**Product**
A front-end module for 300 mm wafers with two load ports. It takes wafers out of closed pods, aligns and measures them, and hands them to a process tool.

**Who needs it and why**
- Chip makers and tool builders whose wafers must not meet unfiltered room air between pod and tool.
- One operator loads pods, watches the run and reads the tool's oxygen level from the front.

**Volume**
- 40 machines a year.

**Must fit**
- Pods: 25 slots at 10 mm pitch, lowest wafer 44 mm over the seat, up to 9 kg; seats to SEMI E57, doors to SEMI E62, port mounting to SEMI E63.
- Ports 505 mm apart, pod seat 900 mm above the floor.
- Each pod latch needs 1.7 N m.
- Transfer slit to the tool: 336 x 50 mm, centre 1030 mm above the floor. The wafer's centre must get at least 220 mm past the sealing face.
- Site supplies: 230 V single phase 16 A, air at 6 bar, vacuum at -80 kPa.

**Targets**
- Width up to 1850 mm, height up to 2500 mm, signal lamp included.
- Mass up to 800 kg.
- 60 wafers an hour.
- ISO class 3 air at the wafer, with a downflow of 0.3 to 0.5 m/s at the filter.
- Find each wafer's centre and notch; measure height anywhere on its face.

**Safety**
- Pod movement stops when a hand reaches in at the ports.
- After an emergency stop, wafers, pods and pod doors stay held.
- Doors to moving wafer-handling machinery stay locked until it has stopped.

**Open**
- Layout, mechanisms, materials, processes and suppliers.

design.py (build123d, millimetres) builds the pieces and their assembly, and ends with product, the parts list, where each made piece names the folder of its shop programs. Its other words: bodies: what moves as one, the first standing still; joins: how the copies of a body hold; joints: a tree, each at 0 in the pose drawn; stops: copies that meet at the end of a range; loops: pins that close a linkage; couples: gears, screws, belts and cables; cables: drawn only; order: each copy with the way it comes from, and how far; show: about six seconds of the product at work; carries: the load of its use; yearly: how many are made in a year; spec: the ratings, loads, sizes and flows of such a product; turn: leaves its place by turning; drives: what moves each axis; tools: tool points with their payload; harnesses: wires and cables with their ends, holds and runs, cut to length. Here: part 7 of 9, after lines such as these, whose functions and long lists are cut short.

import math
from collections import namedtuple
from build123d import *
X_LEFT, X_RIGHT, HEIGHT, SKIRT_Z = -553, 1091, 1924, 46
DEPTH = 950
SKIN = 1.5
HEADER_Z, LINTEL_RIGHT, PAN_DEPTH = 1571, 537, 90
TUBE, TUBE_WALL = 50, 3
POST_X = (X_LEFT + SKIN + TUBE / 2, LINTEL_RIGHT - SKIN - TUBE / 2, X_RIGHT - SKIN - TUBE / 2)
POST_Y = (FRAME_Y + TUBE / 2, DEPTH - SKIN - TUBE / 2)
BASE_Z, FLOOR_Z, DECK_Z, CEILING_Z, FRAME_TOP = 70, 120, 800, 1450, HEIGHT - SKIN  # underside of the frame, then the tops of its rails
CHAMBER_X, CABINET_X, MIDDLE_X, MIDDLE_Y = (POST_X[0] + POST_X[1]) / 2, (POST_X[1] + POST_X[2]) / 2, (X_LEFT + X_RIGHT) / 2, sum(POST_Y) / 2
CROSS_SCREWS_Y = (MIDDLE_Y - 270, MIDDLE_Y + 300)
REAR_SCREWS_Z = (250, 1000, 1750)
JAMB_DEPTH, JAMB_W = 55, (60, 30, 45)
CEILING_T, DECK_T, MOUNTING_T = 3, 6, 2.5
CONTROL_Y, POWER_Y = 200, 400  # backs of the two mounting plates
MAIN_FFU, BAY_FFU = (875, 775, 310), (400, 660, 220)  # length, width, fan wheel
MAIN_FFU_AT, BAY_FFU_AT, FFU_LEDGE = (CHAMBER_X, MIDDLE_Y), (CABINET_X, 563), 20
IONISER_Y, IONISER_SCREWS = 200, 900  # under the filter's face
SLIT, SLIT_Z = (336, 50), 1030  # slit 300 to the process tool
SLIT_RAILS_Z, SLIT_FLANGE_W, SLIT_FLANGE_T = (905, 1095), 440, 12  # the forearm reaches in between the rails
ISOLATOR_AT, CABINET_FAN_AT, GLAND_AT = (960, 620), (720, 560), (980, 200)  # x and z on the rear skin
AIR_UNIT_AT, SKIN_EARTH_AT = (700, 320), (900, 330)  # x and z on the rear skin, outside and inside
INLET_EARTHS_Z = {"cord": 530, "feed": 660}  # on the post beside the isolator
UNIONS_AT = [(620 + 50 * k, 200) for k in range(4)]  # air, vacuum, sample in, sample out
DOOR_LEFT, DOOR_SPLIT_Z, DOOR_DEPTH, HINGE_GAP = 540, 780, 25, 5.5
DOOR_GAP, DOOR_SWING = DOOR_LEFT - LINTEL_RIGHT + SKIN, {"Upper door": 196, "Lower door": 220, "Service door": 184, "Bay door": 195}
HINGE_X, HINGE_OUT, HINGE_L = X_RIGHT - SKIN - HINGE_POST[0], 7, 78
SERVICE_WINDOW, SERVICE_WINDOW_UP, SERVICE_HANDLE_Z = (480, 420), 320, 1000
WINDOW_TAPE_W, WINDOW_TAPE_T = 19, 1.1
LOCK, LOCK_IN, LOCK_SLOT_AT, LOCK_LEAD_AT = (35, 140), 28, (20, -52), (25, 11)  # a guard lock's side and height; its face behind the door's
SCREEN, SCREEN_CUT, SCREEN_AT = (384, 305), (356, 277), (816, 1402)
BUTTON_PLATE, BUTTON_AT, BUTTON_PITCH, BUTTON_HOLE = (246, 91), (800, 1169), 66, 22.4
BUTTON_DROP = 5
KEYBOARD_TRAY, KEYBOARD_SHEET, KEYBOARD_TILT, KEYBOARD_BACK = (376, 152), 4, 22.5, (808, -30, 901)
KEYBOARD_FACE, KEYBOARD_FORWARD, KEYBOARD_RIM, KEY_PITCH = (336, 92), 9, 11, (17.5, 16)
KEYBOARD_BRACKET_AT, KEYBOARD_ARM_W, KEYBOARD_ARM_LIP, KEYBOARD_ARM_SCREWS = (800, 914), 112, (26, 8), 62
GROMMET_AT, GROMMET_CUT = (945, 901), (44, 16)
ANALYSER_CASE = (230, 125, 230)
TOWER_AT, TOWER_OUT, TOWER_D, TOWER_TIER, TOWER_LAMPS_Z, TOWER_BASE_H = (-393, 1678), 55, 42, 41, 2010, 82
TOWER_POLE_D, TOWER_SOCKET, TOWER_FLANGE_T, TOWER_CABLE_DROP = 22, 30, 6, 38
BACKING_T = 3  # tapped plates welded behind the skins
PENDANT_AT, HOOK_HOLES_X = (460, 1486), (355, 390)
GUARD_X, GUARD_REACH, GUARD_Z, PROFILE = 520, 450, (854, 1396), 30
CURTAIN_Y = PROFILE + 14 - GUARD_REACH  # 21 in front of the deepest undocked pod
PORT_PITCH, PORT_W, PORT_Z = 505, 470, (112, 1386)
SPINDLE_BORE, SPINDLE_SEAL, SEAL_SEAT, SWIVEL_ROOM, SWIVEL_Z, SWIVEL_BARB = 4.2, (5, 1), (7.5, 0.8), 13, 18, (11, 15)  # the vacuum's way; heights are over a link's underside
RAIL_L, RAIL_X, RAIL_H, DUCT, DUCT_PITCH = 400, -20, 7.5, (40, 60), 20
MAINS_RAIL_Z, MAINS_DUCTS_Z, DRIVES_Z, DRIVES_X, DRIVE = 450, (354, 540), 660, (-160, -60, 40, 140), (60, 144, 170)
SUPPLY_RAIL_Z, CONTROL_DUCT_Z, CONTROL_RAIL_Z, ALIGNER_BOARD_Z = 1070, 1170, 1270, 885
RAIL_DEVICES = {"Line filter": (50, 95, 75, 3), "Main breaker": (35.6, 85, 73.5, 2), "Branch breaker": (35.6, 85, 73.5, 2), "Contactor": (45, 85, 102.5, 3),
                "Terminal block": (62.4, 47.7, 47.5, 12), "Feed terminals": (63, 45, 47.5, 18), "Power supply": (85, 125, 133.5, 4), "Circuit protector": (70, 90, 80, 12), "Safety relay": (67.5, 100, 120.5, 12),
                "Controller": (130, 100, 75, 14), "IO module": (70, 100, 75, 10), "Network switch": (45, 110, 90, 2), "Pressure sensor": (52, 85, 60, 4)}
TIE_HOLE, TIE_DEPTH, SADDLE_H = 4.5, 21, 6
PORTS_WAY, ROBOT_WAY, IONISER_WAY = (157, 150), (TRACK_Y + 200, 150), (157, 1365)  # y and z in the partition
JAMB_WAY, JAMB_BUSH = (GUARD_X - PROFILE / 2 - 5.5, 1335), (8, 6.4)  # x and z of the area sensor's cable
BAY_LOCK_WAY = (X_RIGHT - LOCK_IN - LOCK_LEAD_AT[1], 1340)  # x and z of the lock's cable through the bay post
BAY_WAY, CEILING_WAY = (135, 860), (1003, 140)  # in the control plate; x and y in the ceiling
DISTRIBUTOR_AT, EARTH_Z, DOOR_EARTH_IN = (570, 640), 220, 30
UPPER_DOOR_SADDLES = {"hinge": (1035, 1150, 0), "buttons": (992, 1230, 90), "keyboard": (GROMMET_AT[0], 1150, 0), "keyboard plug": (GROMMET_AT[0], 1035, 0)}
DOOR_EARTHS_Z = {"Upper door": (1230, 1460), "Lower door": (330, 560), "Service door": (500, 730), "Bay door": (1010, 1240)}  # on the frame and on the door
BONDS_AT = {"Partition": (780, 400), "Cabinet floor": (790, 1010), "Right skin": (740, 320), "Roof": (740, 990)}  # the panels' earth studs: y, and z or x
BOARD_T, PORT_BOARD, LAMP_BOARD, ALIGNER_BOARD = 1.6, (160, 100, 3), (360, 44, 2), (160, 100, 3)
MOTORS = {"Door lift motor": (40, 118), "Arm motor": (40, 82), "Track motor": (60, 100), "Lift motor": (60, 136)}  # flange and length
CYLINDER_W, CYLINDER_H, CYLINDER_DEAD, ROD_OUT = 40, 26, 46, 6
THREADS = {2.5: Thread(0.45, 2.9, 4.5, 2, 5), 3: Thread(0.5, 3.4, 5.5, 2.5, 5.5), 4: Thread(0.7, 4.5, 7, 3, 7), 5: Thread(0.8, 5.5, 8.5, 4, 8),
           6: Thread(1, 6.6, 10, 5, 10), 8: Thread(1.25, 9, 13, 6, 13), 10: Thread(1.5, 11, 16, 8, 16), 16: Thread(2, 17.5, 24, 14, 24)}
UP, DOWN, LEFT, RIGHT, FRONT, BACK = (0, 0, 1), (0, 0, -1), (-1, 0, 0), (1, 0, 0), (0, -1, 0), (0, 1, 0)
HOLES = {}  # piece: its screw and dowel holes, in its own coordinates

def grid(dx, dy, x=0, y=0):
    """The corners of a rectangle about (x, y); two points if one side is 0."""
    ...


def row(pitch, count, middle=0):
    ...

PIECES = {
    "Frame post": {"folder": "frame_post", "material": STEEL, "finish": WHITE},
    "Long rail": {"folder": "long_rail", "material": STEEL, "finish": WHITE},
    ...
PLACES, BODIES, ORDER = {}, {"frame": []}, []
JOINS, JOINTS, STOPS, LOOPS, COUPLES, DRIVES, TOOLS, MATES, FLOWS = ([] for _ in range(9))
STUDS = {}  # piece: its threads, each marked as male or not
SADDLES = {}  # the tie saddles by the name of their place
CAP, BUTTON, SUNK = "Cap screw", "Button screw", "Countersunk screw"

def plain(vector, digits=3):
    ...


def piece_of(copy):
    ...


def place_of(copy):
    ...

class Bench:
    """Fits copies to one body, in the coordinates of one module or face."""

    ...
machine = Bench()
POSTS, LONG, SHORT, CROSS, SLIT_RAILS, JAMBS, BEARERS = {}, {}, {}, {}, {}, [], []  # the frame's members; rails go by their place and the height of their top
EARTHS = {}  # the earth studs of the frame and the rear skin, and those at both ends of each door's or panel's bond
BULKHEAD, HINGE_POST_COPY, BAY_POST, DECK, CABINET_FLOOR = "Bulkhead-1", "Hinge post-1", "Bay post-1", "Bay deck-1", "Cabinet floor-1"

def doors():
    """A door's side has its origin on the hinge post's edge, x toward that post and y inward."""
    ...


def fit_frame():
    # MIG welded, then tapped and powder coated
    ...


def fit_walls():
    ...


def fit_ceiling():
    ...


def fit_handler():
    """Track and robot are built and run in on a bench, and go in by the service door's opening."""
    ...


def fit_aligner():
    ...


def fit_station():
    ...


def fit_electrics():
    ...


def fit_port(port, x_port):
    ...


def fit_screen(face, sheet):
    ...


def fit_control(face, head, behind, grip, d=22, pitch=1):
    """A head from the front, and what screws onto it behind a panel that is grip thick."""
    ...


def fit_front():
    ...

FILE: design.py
def fit_operator_panel(bench, door):
    face = bench.at(0, 0, 0, FRONT)
    fit_screen(face.at(*SCREEN_AT), door)
    face.at(*BUTTON_AT).put("Button plate")
    stop, reset, selector = (face.at(x, BUTTON_AT[1] - BUTTON_DROP, 1) for x in row(BUTTON_PITCH, 3, BUTTON_AT[0]))
    stop.put("Stop shroud")
    fit_control(stop.at(z=2), "Stop button", "Contact block", SKIN + 3)
    fit_control(reset, "Reset button", "Contact block", SKIN + 1)
    fit_control(selector, "Selector switch", "Contact block", SKIN + 1)
    for name, (x, z, turn) in UPPER_DOOR_SADDLES.items():
        bench.at(x, SKIN, z, BACK).turn(turn).saddle(name, door)
    face.at(*GROMMET_AT).put("Door grommet", snap=[door])
    seat, tilt = bench.at(KEYBOARD_BRACKET_AT[0], 0, KEYBOARD_BRACKET_AT[1]), math.radians(KEYBOARD_TILT)
    bracket = seat.put("Keyboard bracket", FRONT)
    seat.at(0, SKIN, 16, FRONT).screws(CAP, 5, [(x, 0) for x in row(41, 3)], [bracket, door], "Keyboard backing-1", SKIN + KEYBOARD_SHEET, wall=BACKING_T)
    arm = seat.put("Keyboard arm", DOWN)
    seat.screws(BUTTON, 5, grid(KEYBOARD_ARM_SCREWS, 0, y=-17), [bracket], arm, KEYBOARD_SHEET, bite=8)
    slope = bench.at(*KEYBOARD_BACK, (0, -math.sin(tilt), math.cos(tilt)), RIGHT).at(0, -KEYBOARD_TRAY[1] / 2)
    tray = slope.put("Keyboard tray")
    lip = slope.at(KEYBOARD_BRACKET_AT[0] - KEYBOARD_BACK[0], KEYBOARD_TRAY[1] / 2 - 9, -KEYBOARD_SHEET)
    lip.screws(BUTTON, 5, grid(KEYBOARD_ARM_SCREWS, 0), [tray], arm, KEYBOARD_SHEET, bite=8, wall=KEYBOARD_ARM_LIP[1])
    seat, (w, h) = slope.at(0, -KEYBOARD_FORWARD), (size + KEYBOARD_RIM + 1 for size in KEYBOARD_FACE)
    spots = [(x, y) for x in row(103, 4) for y in row(h, 2)] + grid(w, 74)
    seat.at(z=-KEYBOARD_SHEET).screws(BUTTON, 4, spots, [tray], seat.put("Keyboard", DOWN, 30), KEYBOARD_SHEET, bite=5.5, wall=4)


def fit_tongue(seat, kind, cam, path=None):
    """path leads to the latch's back if the door is already hung."""
    back = seat.at(z=-29, up=DOWN)
    tongue = back.put(f"{kind} tongue", path or UP, 20)
    back.screws(BUTTON, 4, [(0, 0)], [tongue], cam, 3, way=path or UP)


def fit_door(piece, side, width, heights, hinges, latches, hinge_post, latch_post):
    """The front doors are lifted into place behind their keepers; the two that guard the robot have locks, and are finished from the open rear."""
    joint, edge, switch_z = piece.lower(), -HINGE_GAP - width, heights[1] - 200
    service, locked = piece == "Service door", hinge_post != HINGE_POST_COPY
    lock_at = (edge - DOOR_GAP, LOCK_IN, switch_z)
    if locked:
        side.at(*lock_at, RIGHT).screws(CAP, 4, [(10, -25), (10, 50)], [side.at(*lock_at).put("Guard lock", FRONT, 80)], latch_post, LOCK[0], 10, 5, [(0, 0, 45), (-80, 0, 0)])
    else:
        jamb = side.at(edge - DOOR_GAP, 37, switch_z)
        jamb.at(up=RIGHT).screws(CAP, 3, grid(0, 22), [jamb.at(10).put("Door switch", FRONT)], latch_post, 20, 10, way=[(0, 0, 30), (-80, 0, 0)])
    group = side.aside()
    leaf = group.on(joint)
    door = leaf.at(edge + width / 2, 0, sum(heights) / 2, FRONT).put(piece)
    EARTHS[piece].append(leaf.at(-DOOR_EARTH_IN, SKIN, DOOR_EARTHS_Z[piece][1], BACK).put("Earth stud", weld=[door]))
    panel = Bench(Location(), joint, group.steps)
    if piece == "Upper door":
        panel.at(KEYBOARD_BRACKET_AT[0], SKIN, KEYBOARD_BRACKET_AT[1], BACK).put("Keyboard backing", weld=[door])
    fixed = {}
    for z in hinges:
        fixed[z], moving = group.at(0, -HINGE_OUT, z).unit("Hinge frame leaf", "Hinge door leaf", joint, RIGHT, 30)
        leaf.at(-HINGE_GAP, 14, z, LEFT).screws(BUTTON, 4, grid(0, 50), [door], moving, SKIN, bite=4.5, wall=3)
    for name, (kind, inset, z) in latches.items():
        seat = leaf.at(edge + inset, 0, z, FRONT)
        case, cam = seat.unit(f"{kind} case", f"{kind} cam", name)
        JOINS.append([case, door, "snap"])
        seat.joint(name, "hinge", DOWN, [0, 90], holds_by=[cam, case])
        if not locked:
            fit_tongue(seat.on(name), kind, cam)
    if locked:
        leaf.at(edge + SKIN, 15, switch_z + LOCK_SLOT_AT[1], LEFT).screws(BUTTON, 4, grid(0, 22), [door], leaf.at(*lock_at).put("Lock tongue", BACK), SKIN)
    else:
        magnet = leaf.at(edge + SKIN + 6.5, 15, switch_z).put("Door magnet", BACK)
        leaf.at(edge + SKIN, 15, switch_z, LEFT).screws(BUTTON, 3, grid(0, 22), [door], magnet, SKIN)
    if piece == "Upper door":
        fit_operator_panel(panel, door)
    if service:
        pane = leaf.at(edge + width / 2, SKIN, sum(heights) / 2 + SERVICE_WINDOW_UP, FRONT)
        pane.at(z=-WINDOW_TAPE_T).put("Service window", DOWN, glue=[pane.put("Window tape", DOWN, glue=[door])])
    side.fit(group, joint, FRONT if locked else [(0, 0, -30), (0, -120, 0)], 120)
    for height, copy in fixed.items():
        way = [(0, 0, 20), (-60, 0, 0), (0, 0, DEPTH)] if service else [(0, 0, 30), (0, 1250 - height, 0), (-60, 0, 0), (0, 0, -150)] if locked else UP
        side.at(0, 38, height, LEFT).screws(BUTTON, 4, grid(0, 50), [copy], hinge_post, 2, way=way)
    if locked:
        fit_tongue(side.at(edge + inset, 0, z, FRONT).on(name), kind, cam, [(0, 0, 60), (-250, 0, 0)] if service else [(0, 0, 45), (0, -200, 0), (DEPTH, 0, 0)])
    side.at(0, -HINGE_OUT, hinges[0]).joint(joint, "hinge", UP, [0, DOOR_SWING[piece]], holds_by="hand", after={name: 90 for name in latches})


def fit_upright(bench, piece, y):
    upright = bench.at(0, y, sum(GUARD_Z) / 2).put(piece, FRONT)
    for z, way in zip(GUARD_Z, (DOWN, UP)):
        bench.at(0, y, z, way).put("Profile cap", UP, 20, press=[upright])
    return upright


def fit_guard():
    levels, core = (GUARD_Z[0] + PROFILE / 2, GUARD_Z[1] - PROFILE / 2), PROFILE / 2 - 6.5  # core: depth of a slot
    group = machine.at(GUARD_X).aside()
    rear = fit_upright(group, "Guard rear upright", -PROFILE / 2)
    rails = [group.at(0, -GUARD_REACH / 2, z, FRONT).put("Guard rail") for z in levels]
    front = fit_upright(group, "Guard front upright", PROFILE / 2 - GUARD_REACH)
    for rail, z, sign in zip(rails, levels, (1, -1)):
        group.at(0, -PROFILE, z, BACK).screws(CAP, 6, [(0, 0)], [rear], rail, PROFILE, 12, 12)
        group.at(0, PROFILE - GUARD_REACH, z, FRONT).screws(CAP, 6, [(0, 0)], [front], rail, PROFILE, 12, 12)
        corner = group.at(0, -PROFILE, z + sign * PROFILE / 2, (-sign, 0, 0), FRONT)
        bracket = corner.put("Corner bracket")
        corner.at(28, -core, 0, BACK).screws(BUTTON, 5, [(0, 0)], [bracket], rail, core + 4)
        corner.at(-core, 28, 0, RIGHT).screws(BUTTON, 5, [(0, 0)], [bracket], rear, core + 4)
    sensor = group.at(0, CURTAIN_Y, sum(GUARD_Z) / 2).put("Area sensor", BACK)
    group.at(0, PROFILE - GUARD_REACH, sum(GUARD_Z) / 2, FRONT).screws(CAP, 4, grid(0, 283), [front], sensor, PROFILE - core)
    machine.fit(group, "side guard", FRONT, 60)
    machine.at(GUARD_X, 0, sum(GUARD_Z) / 2, FRONT).screws(CAP, 6, grid(0, 320), [rear], JAMBS[2], PROFILE, core + 0.5)


def fit_skins():
    wall = machine.at(0, DEPTH, 0, BACK)
    chamber = wall.at(0, SKIRT_Z).put("Chamber rear skin")
    group = wall.aside()
    cabinet = group.at(-CABINET_X, SKIRT_Z).put("Cabinet rear skin")
    EARTHS["skin"] = group.at(-SKIN_EARTH_AT[0], SKIN_EARTH_AT[1], -SKIN, DOWN).put("Earth stud", weld=[cabinet])
    fit_control(group.at(-ISOLATOR_AT[0], ISOLATOR_AT[1]), "Isolator handle", "Isolator switch", SKIN)
    fit_control(group.at(-GLAND_AT[0], GLAND_AT[1]), "Mains gland", "Gland nut", SKIN, 25, 1.5)
    for x, z in UNIONS_AT:
        fit_control(group.at(-x, z), "Bulkhead union", "Union nut", SKIN, 16)
    group.at(-CABINET_FAN_AT[0], CABINET_FAN_AT[1]).put("Cabinet fan", UP, 120, snap=[cabinet])
    seat = group.at(-AIR_UNIT_AT[0], AIR_UNIT_AT[1])
    seat.at(up=DOWN).screws(BUTTON, 4, grid(40, 0), [cabinet], seat.put("Air service unit"), SKIN)
    wall.fit(group, "cabinet rear skin", UP, 140)
    for skin, (left, right) in ((chamber, POST_X[:2]), (cabinet, POST_X[1:])):
        for x, off in ((left, 12), (right, -12)):
            wall.at(z=-SKIN).screws(BUTTON, 5, [(-x - off, z) for z in REAR_SCREWS_Z], [skin], POSTS[x, POST_Y[1]], SKIN)
    flange = wall.at(0, SLIT_Z).put("Slit flange")
    for z, rail in SLIT_RAILS.items():
        wall.at(z=-SKIN).screws(CAP, 6, [(x, z) for x in row(170, 3)], [flange, chamber], rail, SLIT_FLANGE_T + SKIN, 6.5, 6)
    wall.at(0, SLIT_Z).bore(flange, "tap", grid(SLIT_FLANGE_W - 36, 60), SLIT_FLANGE_T, 8, SLIT_FLANGE_T)  # for the tool's gate valve
    MATES.append([flange, "slit 300", wall.point(0, SLIT_Z, SLIT_FLANGE_T), BACK])
    for piece, x, post, way, low, tops in (("Right skin", X_RIGHT, POST_X[2], RIGHT, SKIRT_Z, (FLOOR_Z, DECK_Z, CEILING_Z, FRAME_TOP)), ("Left skin", X_LEFT, POST_X[0], LEFT, CEILING_Z - TUBE, (CEILING_Z, FRAME_TOP))):
        seat = machine.at(x, 0, low, way)
        skin = seat.bonded_panel(piece, machine.at(x - SKIN, *BONDS_AT[piece], LEFT)) if piece in BONDS_AT else seat.put(piece)
        for top in tops:
            machine.at(x, 0, top - TUBE / 2, way).at(z=-SKIN).screws(BUTTON, 5, [(way[0] * y, 0) for y in CROSS_SCREWS_Y], [skin], CROSS[post, top], SKIN)
    top = machine.at(z=FRAME_TOP)
    roof = top.bonded_panel("Roof", top.at(*BONDS_AT["Roof"][::-1], up=DOWN))
    for x in POST_X:
        top.screws(BUTTON, 5, [(x, y) for y in CROSS_SCREWS_Y], [roof], CROSS[x, FRAME_TOP], SKIN)


def list_threads():
    """Enters the threads of bought pieces, and of made pieces that screw together, in PIECES."""
    for piece, entry in PIECES.items():
        holes = HOLES.get(piece, []) if "bought" in entry or piece in ("Dock plate", "Foot pad", "Castor plate") else []
        taps = {(b.at, b.along, b.d): b.depth for b in sorted(holes, key=lambda b: b.depth) if b.kind == "tap"}
        threads = STUDS.get(piece, []) + [{"male": False, "d": d, "pitch": THREADS[d].pitch, "from": at, "to": plain(Vector(at) + Vector(along) * depth)} for (at, along, d), depth in taps.items()]
        if threads:
            entry["threads"] = threads


def copies(part, piece):
    return [at * part for at in PLACES[piece]]


fit_frame()
fit_walls()
fit_handler()
fit_aligner()
fit_station()
fit_electrics()
fit_ceiling()
fit_port("A", -PORT_PITCH / 2)
fit_port("B", PORT_PITCH / 2)
fit_front()
for hung in doors():
    fit_door(*hung)
fit_guard()
fit_skins()
list_threads()


# ---- Wiring and hoses

HARNESSES = []
PLUG_LENGTHS = {"lead": 0, "fitting": 0, "open": 0, "solder": 0, "JST": 2.4, "ferrule": 5, "Micro": 8, "pluggable": 10, "ring": 11, "RJ45": 22, "USB": 24, "HDMI": 30, "M8": 30, "M12": 40,
                "C13": 44, "M17": 52}
PLUGGED_HEIGHTS = {"JST XH": 9.8, "JST PHD": 9.5, "Micro-Fit": 16.6}  # over the board
CORE_COLOURS = ("black", "white", "grey", "green", "yellow", "pink", "violet", "red", "orange")
DOORS_OFF, CABINET_OPEN = "@power plate", "@cabinet rear skin"  # steps of the order; at the second the right skin is still off


def spot_of(stop):
    return stop.spot if isinstance(stop, Stop) else Vector(stop)


def colour_of(net, count):
    kind = net.split("_")[0]
    return "green-yellow" if kind == "PE" else "brown" if kind in ("L", "+24V", "+5V") else "blue" if kind in ("N", "GND") else CORE_COLOURS[count % len(CORE_COLOURS)]


def rounded(corners, radius):
    """A line with its corners bent to a radius: its length, and the start, middle and end of each bend."""
    legs = [b - a for a, b in zip(corners, corners[1:])]
    halves = [math.radians(a.get_angle(b)) / 2 for a, b in zip(legs, legs[1:])]
    wants, length, points = [0, *(radius * math.tan(half) for half in halves), 0], sum(leg.length for leg in legs), []
    for k, half in enumerate(halves, 1):
        if half > 0.02:
            reach = wants[k] * min(1, legs[k - 1].length / (wants[k - 1] + wants[k]), legs[k].length / (wants[k] + wants[k + 1]))
            before, after, r = legs[k - 1].normalized(), legs[k].normalized(), reach / math.tan(half)
            points += [corners[k] - before * reach, corners[k] + (after - before).normalized() * r * (1 / math.cos(half) - 1), corners[k] + after * reach]
            length -= 2 * (reach - r * half)
    return length, [b for a, b in zip([corners[0], *points], points) if min((b - a).length, (b - corners[-1]).length) > 3]


class Stop:
    """An end or a hold of a harness; free lengths count from its spot. pins: the nets of a board's socket."""

    def __init__(self, spot, entry, out=None, pins=(), bridge=None):
        self.spot, self.entry, self.out, self.pins, self.bridge, self.name = Vector(spot), entry, out and Vector(out), list(pins), bridge, None

    def pin(self, net):
        """Takes the next free pin for a net."""
        if "board" not in self.entry:
            self.pins.append(net)
        count = self.pins.index(net)
        self.pins[count] = None
        return str(count + 1)


def end(copy, by, at, out, across=None, **words):
    """A plug, terminal, lead or fitting, in the copy's own coordinates."""
    unit = Bench(place_of(copy))
    entry = {"on": copy, "by": by, "at": unit.point(*at), "out": unit.way(out), "row": unit.way(across or (BACK if out[0] else RIGHT)), **words}
    return Stop(Vector(entry["at"]) + Vector(entry["out"]) * PLUG_LENGTHS[by.replace("-", " ").split()[0]], entry, entry["out"])


def inline(copy, by, at, out, name, harness):
    """A pair of plugs that lies on a copy; the second belongs to the harness named."""
    pair = end(copy, by, at, out, mates=f"{harness}.{name}"), end(copy, by, at, plain(-Vector(out)))
    pair[0].name = pair[1].name = name
    return pair


def closed_after(step, *stops):
    for stop in stops:
        stop.entry["after"] = step


def plug(board, sockets, ref):
    unit, socket = Bench(place_of(board)), sockets[ref]
    return Stop(unit.point(*socket.at, BOARD_T + PLUGGED_HEIGHTS[socket.family]), {"board": board, "ref": ref}, unit.way(UP), " ".join(socket.lines.values()).split())


def ties(face, copy, radius, *spots):
    """Cable ties on a face, each through a pair of holes."""
    return [Stop(face.point(*spot, radius), {"tie": copy}, bridge=(face.at(*spot), radius)) for spot in spots]


def edge_tie(face, copy, spot, hole):
    """A cable tie through one hole and round the edge beside it."""
    face.bore(copy, "clear", [hole], 0, TIE_HOLE, TIE_DEPTH)
    return Stop(face.point(*spot), {"tie": copy})


def straps(copy, *spots):
    """Cable ties round a bar."""
    return [Stop(spot, {"tie": copy}) for spot in spots]


def saddle(name, radius):
    return Stop(Bench(place_of(SADDLES[name])).point(z=SADDLE_H + radius), {"tie": SADDLES[name]})


def tapes(copy, *spots):
    return [Stop(spot, {"by": "tape", "on": copy}) for spot in spots]


class Harness:
    """A tree of lines, each a list of ends, holds and corners, and the wires, cables and hoses that run in it."""

    def __init__(self, name, after, radius, **words):
        self.name, self.after, self.radius, self.words, self.lines, self.singles, self.cables = name, after, radius, words, [], [], []
        HARNESSES.append(self)

    def nearest(self, spot):
        """The line and the leg that pass nearest to a point."""
        def gap(line, k):
            start, leg = spot_of(line[k - 1]), spot_of(line[k]) - spot_of(line[k - 1])
            return round((start + leg * max(0, min(1, (spot - start).dot(leg) / leg.dot(leg))) - spot).length, 3)
        return min(((line, k) for line, _, _ in self.lines for k in range(1, len(line))), key=lambda pair: gap(*pair))

    def breakout(self, spot, onward):
        """The hold that lies so far along from a point of a line laid before."""
        line, k = self.nearest(Vector(spot))
        start, way = spot_of(line[k - 1]), (spot_of(line[k]) - spot_of(line[k - 1])).normalized()
        spot = start + way * ((Vector(spot) - start).dot(way) + onward)
        hold = next((stop for stop in line if isinstance(stop, Stop) and (stop.spot - spot).length < (25 if "tie" in stop.entry else 10)), None)
        if not hold:
            line, k = self.nearest(spot)
            line.insert(k, hold := Stop(spot, {}))
        return hold

    def lay(self, *stops, radius=None, trunk=False, **words):
        """A line that begins with a corner branches off there, and one that ends with a corner joins there; a trunk is cut back to its branches."""
        line, radius = list(stops), radius or self.radius
        if not trunk and not isinstance(line[0], Stop):
            line.insert(0, self.breakout(line[0], -radius))
        if not trunk and not isinstance(line[-1], Stop):
            line.append(self.breakout(line[-1], radius))
        for _ in range(2):  # it leaves each end straight
            if getattr(line[0], "out", None) and line[0].out.get_angle(spot_of(line[1]) - line[0].spot) > 12:
                line.insert(1, line[0].spot + line[0].out * radius)
            line.reverse()
        self.lines.append((line, radius, {**self.words, **words}))
        return stops[-1] if getattr(stops[-1], "out", None) else stops[0]

    def wires(self, a, b, size, amps, nets):
        self.singles += [(net, a, a.pin(net), b, b.pin(net), f"{size} {colour_of(net, k)}", 0 if net == "PE" else amps) for k, net in enumerate(nets.split())]

    def cable(self, a, b, kind, amps, nets):
        """kind: the size of its cores, and its build."""
        cores = [[net, a.pin(net), b.pin(net), colour_of(net, k), 0 if net == "PE" else amps] for k, net in enumerate(nets.split())]
        self.cables.append((a, b, {"kind": f"{len(cores)}x{kind} cable", "cores": cores}))

    def ready(self, a, b, *kinds):
        """Ready-made cables, and hoses."""
        self.cables += [(a, b, {"kind": kind, "d": d}) for kind, d in kinds]

    def runs(self):
        """The lines from hold to hold, without the spare ends of trunks."""
        runs = []
        for line, radius, words in self.lines:
            holds = [k for k, stop in enumerate(line) if isinstance(stop, Stop)]
            for k in holds:
                if not line[k].out and "at" not in line[k].entry:
                    legs = [spot_of(b) - spot_of(a) for a, b in zip(line[max(k - 1, 0):k + 1], line[max(k, 1):k + 2])]
                    along, normal = sum((leg.normalized() for leg in legs), Vector()), Vector(line[k].bridge[0].way(UP) if line[k].bridge else (0, 0, 0))
                    line[k].entry.update(at=plain(line[k].spot, 1), along=plain((along - normal * along.dot(normal)).normalized()))
            runs += [(line[a:b + 1], radius, words) for a, b in zip(holds, holds[1:])]
        for loose in dict.fromkeys(stop for via, _, _ in runs for stop in (via[0], via[-1]) if set(stop.entry) == {"at", "along"}):
            pair = [run for run in runs if run[0][0] is loose or run[0][-1] is loose]
            if len(pair) == 2:
                first, second = (via[1:] if via[0] is loose else via[-2::-1] for via, _, _ in pair)
                joined = first[::-1] + second, max(pair[0][1], pair[1][1]), dict(pair[0][2].items() & pair[1][2].items())
                runs = [run for run in runs if not any(run is one for one in pair)] + [joined]
        return runs

    def entry(self):
        runs, names, found = self.runs(), {}, {"ends": {}, "holds": {}, "runs": []}
        for stop in dict.fromkeys(stop for via, _, _ in runs for stop in (via[0], via[-1])):
            unit = stop.entry.get("on") or stop.entry.get("board", "Mains-1")
            kind = "ends" if stop.out or stop.entry.get("by") == "strip" else "holds"
            names[stop] = stop.name or (piece_of(unit).lower().replace(" ", "_") + "_" if kind == "ends" else "t" if len(stop.entry) > 2 else "y") + str(len(found[kind]) + 1)
            found[kind][names[stop]] = stop.entry
            if stop.bridge:
                face, radius = stop.bridge
                across = machine.at(*face.point(), face.way(UP), Vector(stop.entry["along"]).cross(Vector(face.way(UP))))
                across.bore(stop.entry["tie"], "clear", grid(max(10, 2 * round(radius)), 0), 0, TIE_HOLE, TIE_DEPTH)
        for via, radius, words in runs:
            length, points = rounded([spot_of(stop) for stop in via], radius)
            found["runs"].append({"via": [names[via[0]], round(length + words.get("slack", 0) + min(0.5, length / 100)), *(plain(point, 1) for point in points), names[via[-1]]],
                                  **{word: value for word, value in words.items() if value and word != "slack"}})
        return {"name": self.name, "after": self.after, **found,
                "wires": [[net, f"{names[a]}.{i}", f"{names[b]}.{j}", size, amps] for net, a, i, b, j, size, amps in self.singles],
                "cables": [{**words, "from": names[a], "to": names[b]} for a, b, words in self.cables]}


class Duct:
    """A harness's trunk in a cable duct; terminals lie in line with the duct's slots."""

    def __init__(self, harness, copy):
        self.harness, self.bench = harness, Bench(place_of(copy)).at(z=DUCT[1] / 2)
        harness.lay(self.bench.point(-RAIL_L), self.bench.point(RAIL_L), trunk=True, **{"in": copy})

    def mouth(self, side):
        return self.harness.breakout(self.bench.point(side * RAIL_L / 2), 0)

    def reach(self, stop):
        x = round(stop.spot.X - self.bench.point()[0], 1)
        return self.harness.lay(*((stop, self.bench.point(x)) if x < 0 else (self.bench.point(x), stop)), radius=DUCT_PITCH)

    def terminal(self, copy, side, slot=0, tier=2, pitch=3.8):
        """Ferrules in the upper (1) or lower (-1) face of a device on a rail."""
        return self.reach(end(copy, "ferrule", (slot * DUCT_PITCH, side * RAIL_DEVICES[piece_of(copy)][1] / 2, 12 + 10 * tier), (0, side, 0), pitch=pitch, after=DOORS_OFF))


ETHERNET, VIDEO, USB, AIR_HOSE, SMALL_HOSE, SAMPLE_HOSE = ("Cat6 patch cable", 4.5), ("HDMI cable", 5), ("USB cable", 4), ("PU hose 6x4", 6), ("PU hose 4x2.5", 4), ("PTFE hose 6x4", 6)
POWER_PLATE, CONTROL_PLATE, PARTITION, CEILING = "Power plate-1", "Control plate-1", "Partition-1", "Ceiling plate-1"
WALL_X, UNDER_DECK, OVER_DECK, OVER_FLOOR, OVER_CEILING = POST_X[1] - TUBE / 2, DECK_Z, DECK_Z + DECK_T, FLOOR_Z + SKIN, CEILING_Z + CEILING_T
MAINS_X, SIGNALS_X, RISER_Y = CEILING_WAY[0] - 20, CEILING_WAY[0] + 18, CEILING_WAY[1]  # the two lanes up the cabinet, and where they pass the deck's edge
# Faces that carry ties; their x and y are the machine's x and y, x and z, or y and z
POWER_FACE, CONTROL_FACE = (machine.at(0, y - MOUNTING_T, 0, FRONT) for y in (POWER_Y, CONTROL_Y))
WALL_FACE, FLOOR_FACE, DECK_FACE, CEILING_FACE = machine.at(WALL_X, 0, 0, RIGHT), machine.at(z=OVER_FLOOR), machine.at(z=OVER_DECK), machine.at(z=OVER_CEILING)


def under_deck(radius, *spots):
    return ties(machine.at(z=UNDER_DECK, up=DOWN), DECK, radius, *((x, -y) for x, y in spots))


def fan_terminal(name, by, y, **words):
    """On the speed control of a fan filter unit."""
    return end(f"{name} fan box-1", by, ((MAIN_FFU if name == "Main" else BAY_FFU)[0] / 2 - 10, y, 293), RIGHT, **words)


def earth_ring(stud, out):
    return end(stud, "ring M5", (0, 0, 5), out, UP)


def stripped(h, cable_end, jacket_end, kind, nets, switch, stud):
    """A mains cable whose jacket ends before the isolator: live and neutral go on to its poles, the earth to a stud of its own on the frame."""
    h.cable(cable_end, jacket_end, kind, 10, f"{nets} PE")
    jacket_end.pins.clear()
    h.wires(jacket_end, h.lay(jacket_end, switch, dressed=True), "2.5 mm2", 10, nets)
    lug = earth_ring(EARTHS[stud], RIGHT)
    h.wires(jacket_end, h.lay(jacket_end, (jacket_end.spot.X, jacket_end.spot.Y, lug.spot.Z), (lug.spot.X - 20, lug.spot.Y - 35, lug.spot.Z), lug, radius=16, dressed=True), "2.5 mm2", 0, "PE")


def wire_mains():
    heavy, light, terminals, low = "2.5 mm2", "1 mm2", "Terminal block-1", MAINS_DUCTS_Z[0]
    h, gland = Harness("Supply cord", CABINET_OPEN, 40), machine.at(GLAND_AT[0], DEPTH, GLAND_AT[1])
    outside, switch = Stop(gland.point(0, 45), {"by": "open", "at": gland.point(0, 45), "out": FRONT}, FRONT), end("Isolator switch-1", "ferrule", (0, -29, -45), FRONT, pitch=12)
    jacket_end = Stop((switch.spot.X, switch.spot.Y, INLET_EARTHS_Z["cord"] - 30), {"by": "strip"})
    h.lay(outside, Stop(gland.point(0, 18), {"by": "Mains gland-1"}), gland.point(0, -55), jacket_end)
    stripped(h, outside, jacket_end, "2.5 rubber", "L_IN N_IN", switch, "cord")
    h.cables[-1][2]["d"] = 12

    h = Harness("Mains feed", CABINET_OPEN, 36)
    switch, inlet = end("Isolator switch-1", "ferrule", (0, 29, -45), BACK, pitch=12), end("Line filter-1", "ferrule", (0, -RAIL_DEVICES["Line filter"][1] / 2, 22), FRONT, pitch=8)
    jacket_end = Stop((switch.spot.X, switch.spot.Y, INLET_EARTHS_Z["feed"] + 22), {"by": "strip"})
    h.lay(jacket_end, (960, 903.5, 702), (930, 860, 795), *under_deck(4.5, (890, 822), (790, 729), (690, 636), (595, 548)), (548, 505, 795), (548, 505, 710), (490, 505, 620),
          *ties(WALL_FACE, PARTITION, 4.5, (505, 570), (505, 420)),
          (490, 505, low - 10), (520, 368, low - 10), (inlet.spot.X, 368, low - 10), inlet)
    stripped(h, inlet, jacket_end, "2.5", "L_SWITCHED N_SWITCHED", switch, "feed")

    h = Harness("Mains distribution", DOORS_OFF, DUCT_PITCH, dressed=True)
    duct = Duct(h, "Cable duct-3")
    filtered, (live, neutral, earth) = duct.terminal("Line filter-1", 1), (duct.terminal(terminals, 1, slot) for slot in (-1, 0, 1))
    h.wires(filtered, duct.terminal("Main breaker-1", 1), heavy, 10, "L_FILTERED N_FILTERED")
    h.wires(filtered, earth, heavy, 0, "PE")
    for k in range(4):
        breaker = duct.terminal(f"Branch breaker-{k + 1}", 1)
        h.wires(live, breaker, heavy, 2.5, "L")
        h.wires(neutral, breaker, heavy, 2.5, "N")
    source = duct.terminal("Contactor-1", 1)
    for k in range(len(DRIVES_X)):
        inlet, outlet = (end(f"Servo drive-{k + 1}", "pluggable 5.08 3", (x, -DRIVE[1] / 2, DUCT[1] / 2), FRONT, keyed="coding pins") for x in row(2 * DUCT_PITCH, 2))
        h.wires(source, duct.reach(inlet), heavy, 6, "L_DRIVES N_DRIVES")
        h.wires(earth, inlet, heavy, 0, "PE")
        source = earth = duct.reach(outlet) if k < len(DRIVES_X) - 1 else None

    h, sleeve = Harness("Mains branches", CABINET_OPEN, DUCT_PITCH, dressed=True), {"cover": "grey sleeve", "radius": 25}
    duct = Duct(h, "Cable duct-2")
    live, neutral, earth = (duct.terminal(terminals, -1, slot) for slot in (-1, 0, 1))
    for device in (duct.terminal("Main breaker-1", -1), duct.terminal("Contactor-1", -1)):
        h.wires(device, live, heavy, 10, "L")
        h.wires(device, neutral, heavy, 10, "N")
    right, top, bay_y = duct.mouth(1), OVER_CEILING + 4, BAY_FFU_AT[1] - 40
    bay_fan = h.lay(right, (MAINS_X + 10, 368, low), (MAINS_X, 393, low + 70), *ties(POWER_FACE, POWER_PLATE, 4.5, (MAINS_X, 470), (MAINS_X, 610), (MAINS_X, 740)),
                    (MAINS_X, 393, 795.5),
                    *under_deck(4.5, (MAINS_X, 350), (MAINS_X, 210)), (MAINS_X, RISER_Y, 795.5), (MAINS_X, RISER_Y, 850), (MAINS_X, 193, 895),
                    *ties(CONTROL_FACE, CONTROL_PLATE, 4.5, (MAINS_X, 925), (MAINS_X, 1110), (MAINS_X, 1290)), (MAINS_X, 193, 1320), (MAINS_X, RISER_Y, 1380),
                    (MAINS_X, RISER_Y, top + 35),
                    (MAINS_X + 14, 215, top), *ties(CEILING_FACE, CEILING, 4, (MAINS_X + 14, 270), (MAINS_X + 14, 430)), (MAINS_X + 14, bay_y, top),
                    *tapes("Bay fan box-1", (991, bay_y, 1600)), (1010, bay_y, 1746), fan_terminal("Bay", "ferrule", -40, pitch=5), **sleeve)
    supply = h.lay((MAINS_X, 193, 950), *ties(CONTROL_FACE, CONTROL_PLATE, 4.5, (890, 950)), (847.5, 180, 950),
                   end("Power supply-1", "ferrule", (0, -RAIL_DEVICES["Power supply"][1] / 2, 15), FRONT, pitch=6), **sleeve)
    analyser = h.lay(right, (MAINS_X + 12, 368, low), (MAINS_X + 12, 345, 260), (910, 340, 260), end("Oxygen analyser-1", "C13", (95, 34, -ANALYSER_CASE[2]), DOWN), **sleeve)
    round_edge = edge_tie(POWER_FACE, POWER_PLATE, (1020, low - 70, -1), (1009, low - 70))
    fan = h.lay(right, (1020, 368, low), (1020, 398.5, low - 40), round_edge, (1020, 398.5, 250), (1005, 540, OVER_FLOOR + 4.5),
                *ties(FLOOR_FACE, CABINET_FLOOR, 4.5, (990, 580), (935, 710), (880, 840)), (850, 890, OVER_FLOOR + 4.5),
                (850, 943.5, 200), *(on_skin := tapes("Cabinet rear skin-1", (850, 943.5, 260), (850, 943.5, 400))), (850, 943.5, 440), (850, 880, CABINET_FAN_AT[1]),
                end("Cabinet fan-1", "ferrule", (-75, 0, -70), LEFT, pitch=5), **sleeve)
    frame = h.lay(right, (1030, 368, low), (1036, 200, EARTH_Z), earth_ring(EARTHS["frame"], LEFT))
    skin = h.lay(on_skin[0], (850, 943.5, SKIN_EARTH_AT[1]), earth_ring(EARTHS["skin"], RIGHT))
    for stud in (frame, skin):
        h.wires(earth, stud, heavy, 0, "PE")
    for k, (load, name, amps) in enumerate(((bay_fan, "FILTERS", 1.3), (fan, "FAN", 0.1), (analyser, "ANALYSER", 0.2), (supply, "SUPPLY", 2.3))):
        h.wires(duct.terminal(f"Branch breaker-{k + 1}", -1), load, light, amps, f"L_{name} N_{name}")
        h.wires(earth, load, light, 0, "PE")

    h = Harness("Main fan feed", CABINET_OPEN, 26)
    source, load = end("Bay fan box-1", "ferrule", (BAY_FFU[0] / 2 - 35, 55, 293), BACK, pitch=5), fan_terminal("Main", "ferrule", 40, pitch=5)
    h.lay(source, (952.5, 740, 1742), *tapes("Bay fan box-1", (890, 740, 1741.5), (750, 740, 1741.5), (610, 740, 1741.5)), (520, 740, 1742), (480, load.spot.Y, 1746), load)
    h.cable(source, load, "1", 0.9, "L_FILTERS N_FILTERS PE")

    for door in doors():
        h, (low, high) = Harness(f"{door.piece} earth", f"@{door.piece.lower()}", 40), DOOR_EARTHS_Z[door.piece]
        frame, leaf = (earth_ring(stud, out) for stud, out in zip(EARTHS[door.piece], (BACK, FRONT)))
        h.lay(frame, door.side.point(-75, 45, (low + high) / 2), leaf)
        h.wires(frame, leaf, "2.5 mm2 flex", 0, "PE")
    for piece in BONDS_AT:  # the outer panels are bonded while they are held off
        h = Harness(f"{piece} earth", CABINET_OPEN if piece in ("Right skin", "Roof") else f"@{piece.lower()}", 25)
        frame, panel = (earth_ring(stud, plain(machine.own(stud, *way) - machine.own(stud, 0, 0, 0))) for stud, way in zip(EARTHS[piece], (FRONT, BACK)))
        h.lay(frame, (frame.spot + panel.spot) / 2 + Vector(panel.entry["row"]) * 25, panel, slack=15)
        h.wires(frame, panel, "2.5 mm2 flex", 0, "PE")

def wire_controls():
    h, relay, protector, top = Harness("Controls", CABINET_OPEN, 36), "Safety relay-1", "Circuit protector-1", OVER_CEILING + 6
    duct, pair, behind, edge = Duct(h, "Cable duct-1"), "1_OUT 1_IN 2_OUT 2_IN", machine.at(0, POWER_Y, 0, BACK), SIGNALS_X + 4

    def fused(slot, tier):
        return duct.terminal(protector, 1, slot, tier)

    def guarded(device, name, slot, tier, nets=pair):
        h.cable(duct.terminal(relay, -1, slot, tier), device, "0.25", 0.3, " ".join(net if net in ("+24V", "GND") else f"{name}_{net}" for net in nets.split()))

    # From the computer up the right side of the cabinet to the upper screen
    def screen(k):
        return [end(f"Screen case-{k}", by, (x, -60, -32), FRONT) for by, x in (("HDMI", 20), ("USB-B", 70), ("pluggable 5.08 2", 120))]

    edge_ties = [edge_tie(POWER_FACE, POWER_PLATE, (edge, z, -2), (1009, z)) for z in (540, 660)]
    to_door, to_duct, upper = Stop((SIGNALS_X, 185, 791), {}), Stop((SIGNALS_X, 186.5, CONTROL_DUCT_Z), {}), *ties(CONTROL_FACE, CONTROL_PLATE, 11, (SIGNALS_X, 1270))
    hood, above = Bench(place_of("Screen case-1")), Stop((SIGNALS_X, RISER_Y, top + 5), {})
    h.lay((700, 409, 480), *ties(behind, POWER_PLATE, 8, (-975, 480)), (edge, 408, 480), *edge_ties, (edge, 399.5, 725), (SIGNALS_X, 320, 791), *under_deck(9, (SIGNALS_X, 220)),
          to_door, (SIGNALS_X, RISER_Y, 791), (SIGNALS_X, RISER_Y, 850),
          (SIGNALS_X, 186.5, 900), *ties(CONTROL_FACE, CONTROL_PLATE, 11, (SIGNALS_X, 930), (SIGNALS_X, 1070)), to_duct, upper, (SIGNALS_X, 186.5, 1310), (SIGNALS_X, RISER_Y, 1380),
          above, (SIGNALS_X, RISER_Y, 1610), hood.point(160, -130, -90),
          hood.point(0, -130, -90), trunk=True, cover="ties")
    sockets = ("HDMI", "HDMI", "USB-A", "USB-A", "USB-A", "RJ45", "pluggable 5.08 2")
    plugs = [end("Computer-1", by, (x, 110, 25), BACK, keyed="labels") for by, x in zip(sockets, row(30, len(sockets), 13)[::-1])]
    *computer, keys, network, supply = (h.lay(stop, (stop.spot.X, 409, 480), radius=30) for stop in plugs)
    h.cable(fused(1, 0), supply, "0.75", 4, "+24V_COMPUTER GND")
    screens = [[h.lay(hood.point(x + 10, -130, -90), hood.point(x, -130, -32), stop, radius=28) for x, stop in zip(row(50, 3, 70), screen(1))]]
    h.lay(to_duct, duct.mouth(1))
    valves = h.lay(end("Distributor-1", "lead", (12, -25, 24), UP), (582, DISTRIBUTOR_AT[1] - 25, 200), (570, 470, 330), (570, 403, 360), *ties(behind, POWER_PLATE, 3, (-570, 400)), (570, 403, 480),
                   *ties(behind, POWER_PLATE, 3, (-640, 480)), (710, 409, 480), radius=25)
    h.cable(duct.terminal("IO module-2", -1, 0, 1), valves, "0.25", 0.05, "+24V FORK ALIGNER STATION GND FORK_HOLDS ALIGNER_HOLDS STATION_HOLDS")

    # Supplies on the rails
    h.wires(duct.terminal("Power supply-1", 1), fused(1, 1), "6 mm2", 20, "+24V GND")
    for copy, side, slot, tier, channel in (("Controller-1", -1, 0, 1, (-1, 0)), ("IO module-1", -1, -1, 1, (-1, 1)), ("IO module-2", -1, -1, 0, (0, 0)),
                                            (relay, -1, -1, 0, (0, 1)), ("Network switch-1", 1, 0, 1, (0, 2))):
        h.wires(fused(*channel), duct.terminal(copy, side, slot, tier), "0.75 mm2", 1, f"+24V_{copy.upper().replace(' ', '_').replace('-', '_')} GND")
    # Logic and sensors stay fed. Valve coils, stepper choppers and the dump valve hang on the safety relay's contacts
    feeds, buses, safe = fused(-1, 2), duct.terminal("IO module-2", -1, -1, 2), duct.terminal(relay, -1, 0, 2)
    h.wires(fused(0, 3), duct.terminal(relay, -1, 0, 0), "0.75 mm2", 3, "+24V_ACTUATORS GND")
    dump = h.lay(coil := end("Dump valve-1", "lead", (0, 55, 29), BACK), (coil.spot.X, 429, 352), (600, 403, 385), *ties(behind, POWER_PLATE, 3, (-600, 405)), (600, 403, 480), radius=18)
    h.cable(duct.terminal(relay, -1, 0, 3), dump, "0.34", 0.1, "+24V_DUMP GND")
    for slot, name in zip((-1, 0, 1), ("A", "B", "ALIGNER")):
        terminal = duct.terminal("Feed terminals-1", 1, slot, pitch=3.3)
        h.wires(feeds, terminal, "0.75 mm2", 1, f"+24V_{name} GND")
        h.wires(safe, terminal, "0.75 mm2", 1.5, f"+24V_SAFE_{name}")
        h.cable(buses, terminal, "0.14 twisted", 0.05, f"BUS_A_{name} BUS_B_{name}")
    h.wires(duct.terminal("Controller-1", -1, 2), duct.terminal("Pressure sensor-1", 1, 1), "0.5 mm2", 0.05, "+24V GND PRESSURE")

    # Network, drives and contactor
    def controller_port(x):
        return end("Controller-1", "RJ45", (x, RAIL_DEVICES["Controller"][1] / 2, 10), BACK, keyed="labels")

    def switch_port(z):
        return end("Network switch-1", "RJ45", (11, -RAIL_DEVICES["Network switch"][1] / 2, z), FRONT, keyed="labels")

    h.ready(network, h.lay((SIGNALS_X, 187, 962), (938.5, 175, 962), switch_port(15), radius=28), ETHERNET)
    master = h.lay((SIGNALS_X, 186.5, 1245), (1000, 180, 1260), (945, 180, 1375), (900, 193, 1375), *(over := ties(CONTROL_FACE, CONTROL_PLATE, 4.5, (880, 1375), (770, 1375))),
                   (687.5, 185, 1375), controller_port(40), radius=28)
    uplink = h.lay(over[-1], (657.5, 185, 1380), controller_port(10), radius=28)
    h.ready(uplink, h.lay(switch_port(40), (938.5, 150, 962), (SIGNALS_X - 5, 175, 962), (SIGNALS_X, 187, 990), radius=28), ETHERNET)
    logic, bus = drive_links(len(DRIVES_X), 1)
    h.lay(bus, (bus.spot.X, bus.spot.Y, 783), (SIGNALS_X, bus.spot.Y, 788), radius=28)
    h.lay(logic, (logic.spot.X, logic.spot.Y, 775), (SIGNALS_X - 10, logic.spot.Y - 10, 783), (SIGNALS_X, bus.spot.Y, 791), radius=28)
    h.ready(master, bus, ETHERNET)
    h.cable(duct.terminal(relay, -1, 1, 0), logic, "0.34", 1.5, "+24V GND STO_1 STO_2")
    coil = end("Contactor-1", "ferrule", (0, RAIL_DEVICES["Contactor"][1] / 2, 42), BACK, pitch=3.8)
    guarded(h.lay(coil, (coil.spot.X, 348, MAINS_DUCTS_Z[1]), (edge, 348, MAINS_DUCTS_Z[1]), (edge, 399.5, 630), edge_ties[1], radius=20, dressed=True), "CONTACTOR", 1, 1,
            "A1 A2 21 22")

    # Across the hinge to the upper door
    post, leaf, buttons = saddle("post", 8), saddle("hinge", 8), saddle("buttons", 5.5)
    lane, (_, y, z) = leaf.spot.X, buttons.spot
    h.lay(to_door, (post.spot.X, 140, 775), (post.spot.X, post.spot.Y, 775), post)
    h.lay(post, (post.spot.X, post.spot.Y, 885), (950, 70, 995), (lane, leaf.spot.Y, 1110), leaf, radius=70, cover="spiral", slack=22)
    h.lay(leaf, (lane, leaf.spot.Y + 3, 1200), (lane, 32, 1275), (800, 32, 1275), trunk=True)
    screens.append([h.lay((stop.spot.X, 32, 1275), stop, radius=30) for stop in screen(2)])
    for k, (video, touch, power) in enumerate(screens):
        h.ready(computer[k], video, VIDEO)
        h.ready(computer[2 + k], touch, USB)
        h.cable(fused(1, 2 + k), power, "0.5", 1, f"+24V_SCREEN_{k + 1} GND")
    h.lay(leaf, (lane, y, z), buttons, (700, y, z), trunk=True)
    contacts = [end(f"Contact block-{k}", "ferrule", (0, 20, -16), BACK, pitch=6) for k in (1, 2, 3)]
    stop, reset, selector = (h.lay((contact.spot.X, y, z), contact, radius=22) for contact in contacts)
    guarded(stop, "STOP", 1, 2)
    guarded(reset, "RESET", 1, 3, "OUT IN LAMP GND")
    h.cable(duct.terminal("IO module-2", -1, 1, 0), selector, "0.25", 0.05, "+24V AUTOMATIC SERVICE")
    x, hole_z = GROMMET_AT
    lead, keyboard = Harness("Keyboard lead", CABINET_OPEN, 25), end("Keyboard-1", "lead", (x - KEYBOARD_BACK[0], KEYBOARD_FACE[1] / 2, -13), BACK)
    extension, own = inline(SADDLES["keyboard plug"], "USB-A", (0, 0, SADDLE_H + 3.5), BACK, "keyboard_plug", lead.name)
    h.ready(keys, h.lay((x, y, z), saddle("keyboard", 2), extension, radius=25), USB)
    lead.ready(own, lead.lay(own, (x, 11, 995), (x, 32, 950), (x, 32, hole_z), (x, -12, hole_z), keyboard), USB)

    # On the ceiling: fan speeds, pendant socket and tower
    rail_y, main_y, bay_y = POST_Y[0] + 15, MAIN_FFU_AT[1] - 40, BAY_FFU_AT[1] + 30
    tower = h.lay(above, (SIGNALS_X, RISER_Y, top + 45), (950, RISER_Y - 10, top + 50), (890, RISER_Y, top),
                  *ties(CEILING_FACE, CEILING, 6, (850, RISER_Y), (710, RISER_Y), (570, RISER_Y)),
                  (490, RISER_Y, top), (440, rail_y, top - 4), *tapes(LONG[POST_Y[0], CEILING_Z], *((x, rail_y, CEILING_Z + 3) for x in row(140, 6, 30)[::-1])),
                  (TOWER_AT[0], rail_y, CEILING_Z + 3), (TOWER_AT[0], rail_y, TOWER_AT[1] - TOWER_CABLE_DROP),
                  (TOWER_AT[0], 50, TOWER_AT[1] - TOWER_CABLE_DROP), end("Tower bracket-1", "JST PH 6", (0, 0, -TOWER_CABLE_DROP), BACK))
    h.cable(duct.terminal("IO module-1", -1, 1, 0), tower, "0.25", 0.2, "GND BLUE GREEN AMBER RED BUZZER")
    pendant = h.lay((500, RISER_Y, top), (PENDANT_AT[0], RISER_Y, PENDANT_AT[1] - 10), (PENDANT_AT[0], 60, PENDANT_AT[1]), end("Pendant socket-1", "solder", (0, 0, -22), DOWN, pitch=2), radius=30)
    h.cable(duct.terminal("IO module-2", -1, 1, 2), pendant, "0.14 twisted", 0.3, "+24V GND SEND_A SEND_B HEAR_A HEAR_B ENABLE_1 ENABLE_2")
    main_fan = h.lay((505, RISER_Y, top), (470, 210, top - 3), *ties(CEILING_FACE, CEILING, 2.5, (465, 250), (445, 390)), (440, main_y, top - 3), *tapes("Main fan box-1", (432, main_y, 1600)),
                     (452, main_y, 1746), fan_terminal("Main", "ferrule", -40, pitch=5), radius=22)
    bay_fan = h.lay(above, (SIGNALS_X, RISER_Y, top + 35), (SIGNALS_X, 230, top - 3), *ties(CEILING_FACE, CEILING, 2.5, (SIGNALS_X, 280), (SIGNALS_X, 400), (SIGNALS_X, 520)),
                    (SIGNALS_X, bay_y, top - 3),
                    *tapes("Bay fan box-1", (990, bay_y, 1600)), (1010, bay_y, 1746), fan_terminal("Bay", "ferrule", 30, pitch=5), radius=22)
    for tier, (name, fan) in enumerate((("MAIN", main_fan), ("BAY", bay_fan)), 2):
        h.cable(duct.terminal("IO module-1", -1, 1, tier), fan, "0.25", 0.02, f"GND {name}_SPEED {name}_TACHO")

    # Out of the duct's left end: door switches, area sensor and ioniser
    left, lane, (way_y, way_z), under = duct.mouth(-1), 542, IONISER_WAY, machine.at(z=CEILING_Z, up=DOWN)
    fork, = ties(CONTROL_FACE, CONTROL_PLATE, 6, (lane, 1280))
    h.lay(left, (lane, 167.5, CONTROL_DUCT_Z), (lane, 191.5, 1240), fork, radius=22)
    locks, rail_z = [end(f"Guard lock-{k}", "M12 8", (*LOCK_LEAD_AT, LOCK[1] / 2), UP, fitted_in_place=True) for k in (1, 2)], CEILING_Z - 22
    service = h.lay(fork, (lane, 191.5, 1305), (lane, way_y, way_z), (455, way_y, way_z), (455, 260, CEILING_Z - 3),
                    *ties(under, CEILING, 3, *((455, -y) for y in row(125, 5, 550))), (455, 825, CEILING_Z - 3), (455, 895.5, rail_z),
                    *tapes(LONG[POST_Y[1], CEILING_Z], *((x, 895.5, rail_z) for x in row(150, 6, -30)[::-1])), (-460, 895.5, rail_z),
                    (-490, locks[0].spot.Y, 1375), locks[0].spot + Vector(0, 0, 25), locks[0], radius=24)
    guarded(service, "SERVICE_DOOR", -1, 1, f"{pair} UNLOCK GND")
    x, z = BAY_LOCK_WAY
    guarded(h.lay(to_duct, (x, 165, 1230), (x, 165, z), (x, locks[1].spot.Y, z), locks[1], radius=24), "BAY_DOOR", 1, 4, f"{pair} UNLOCK GND")
    ioniser = h.lay((455, way_y, way_z), (455, IONISER_Y, CEILING_Z - 30), end("Ioniser bar-1", "M8 4", (400, 0, 30), RIGHT), radius=22)
    h.cable(duct.terminal("IO module-1", -1, 0), ioniser, "0.25", 0.5, "+24V IONISER_ON GND IONISER_OK")
    guarded(h.lay(fork, (lane, 191.5, 1310), (545.5, 37, 1310), end("Door switch-1", "lead", (0, 0, -18), DOWN), radius=22), "UPPER_DOOR", -1, 2)
    guarded(h.lay(left, (lane, 167.5, CONTROL_DUCT_Z), (538, 88, 1080), *tapes(POSTS[POST_X[1], POST_Y[0]], *((538, 88, z) for z in (1030, 880, 730))), (538, 88, 690),
                  (545.5, 37, 640), end("Door switch-2", "lead", (0, 0, 18), UP), radius=22), "LOWER_DOOR", -1, 3)
    side, rail_z, (hole_x, hole_z) = GUARD_X - PROFILE / 2 - 2.5, GUARD_Z[1] - PROFILE / 2, JAMB_WAY
    machine.at(LINTEL_RIGHT - SKIN, JAMB_DEPTH - 15, hole_z, RIGHT).bore(JAMBS[2], "clear", [(0, 0)], 0, 12, TUBE_WALL)
    curtain = h.lay(fork, (lane, 191.5, hole_z), (565, JAMB_DEPTH - 15, hole_z), (hole_x, JAMB_DEPTH - 15, hole_z), (hole_x, -25, hole_z), (side, -60, rail_z),
                    *straps("Guard rail-2", (side, -110, rail_z), (side, -225, rail_z), (side, -340, rail_z)),
                    (side, CURTAIN_Y, rail_z), (side, CURTAIN_Y, 1358), (GUARD_X, CURTAIN_Y, 1327), end("Area sensor-1", "M8 4", (0, 0, 160), UP, fitted_in_place=True), radius=19)
    guarded(curtain, "CURTAIN", 0, 1, "+24V GND 1 2")

    for k in range(1, len(DRIVES_X)):
        for name, a, b in zip(("logic", "bus"), drive_links(k, 1), drive_links(k + 1, -1)):
            h = Harness(f"Drive {k} {name}", DOORS_OFF, 30)
            h.lay(a, b)
            h.cable(a, b, "0.34", 1.2, "+24V GND STO_1 STO_2") if name == "logic" else h.ready(a, b, ETHERNET)


def drive_links(k, side):
    """On top of a drive: the plug of its 24 V and safe torque off, and that of its bus."""
    return [end(f"Servo drive-{k}", by, (side * DUCT_PITCH, DRIVE[1] / 2, z), BACK, UP, keyed="labels") for by, z in (("pluggable 3.81 4", 70), ("RJ45", 110))]


def servo_nets(name, brake=False):
    return f"U_{name} V_{name} W_{name} PE" + f" BRAKE_{name} GND" * brake, f"+5V GND DATA_A_{name} DATA_B_{name}"


def wire_servo(h, k, side, lane, motor, name, kind, amps, brake=False):
    """The power and encoder cables of one axis of a drive; they leave the harness's trunk at the y and z of its lane."""
    sockets = ((f"pluggable 5.08 {4 + 2 * brake}", -50), ("pluggable 3.81 4", -10))
    power, encoder = (end(f"Servo drive-{k}", by, (15 * side, y, DRIVE[2]), UP, BACK, keyed="coding pins", fitted_in_place=True) for by, y in sockets)
    x, y = power.spot.X, power.spot.Y - h.radius
    h.lay((x, *lane), (x, y, DRIVES_Z + 50), (x, y, power.spot.Z), power)
    h.lay((x, y, encoder.spot.Z), encoder)
    for socket, size, load, nets in zip((power, encoder), (kind, "0.14" + kind[kind.index(" "):]), (amps, 0.15), servo_nets(name, brake)):
        h.cable(socket, motor, size, load, nets)


def servo_lead(case, out):
    size, length = MOTORS[piece_of(case).removesuffix(" case")]
    return end(case, "lead", (8 * out[0], size / 2 + 5.5, length - 36 + 10 * out[2]), out, UP if out[0] else RIGHT, pitch=1.2)


def servo_plug(case):
    size, length = MOTORS[piece_of(case).removesuffix(" case")]
    return end(case, "M17 10", (0, size / 2 + 9.5, length - 36), BACK, keyed="labels")


def elbow(k, **words):
    return end(f"Push-in elbow-{k}", "fitting", (17, 0, 10.5), RIGHT, **words)


def swivel(k):
    return end(f"Rotary elbow body-{k}", "fitting", (SWIVEL_BARB[0], 0, SWIVEL_BARB[1]), RIGHT, after=f"Rotary elbow body-{k}")


def vacuum_valve(k):
    return end("Distributor-1", "fitting", (40, row(15, 3)[k], 24), UP)


def valve_ports(k, station):
    """From below: the inlets, then the pairs for cups, retract, clamp and dock."""
    return end(f"Valve manifold-{k}", "fitting", (20, row(12.5, 5)[station], 8), RIGHT, UP, pitch=7)


def cylinder_ends(copy, stroke, side):
    """The pair of hoses, and the reed switches' lead."""
    back, out = -CYLINDER_DEAD - stroke, (0, side, 0)
    return end(copy, "fitting", (back - 8, 17 * side, CYLINDER_H / 2), out, UP, pitch=11), end(copy, "lead", (back + 8, side * CYLINDER_W / 2, CYLINDER_H - 8), out, pitch=1.2)


def feed_terminal(slot):
    return end("Feed terminals-1", "ferrule", (slot * DUCT_PITCH, -RAIL_DEVICES["Feed terminals"][1] / 2, 15), FRONT, pitch=3.3)
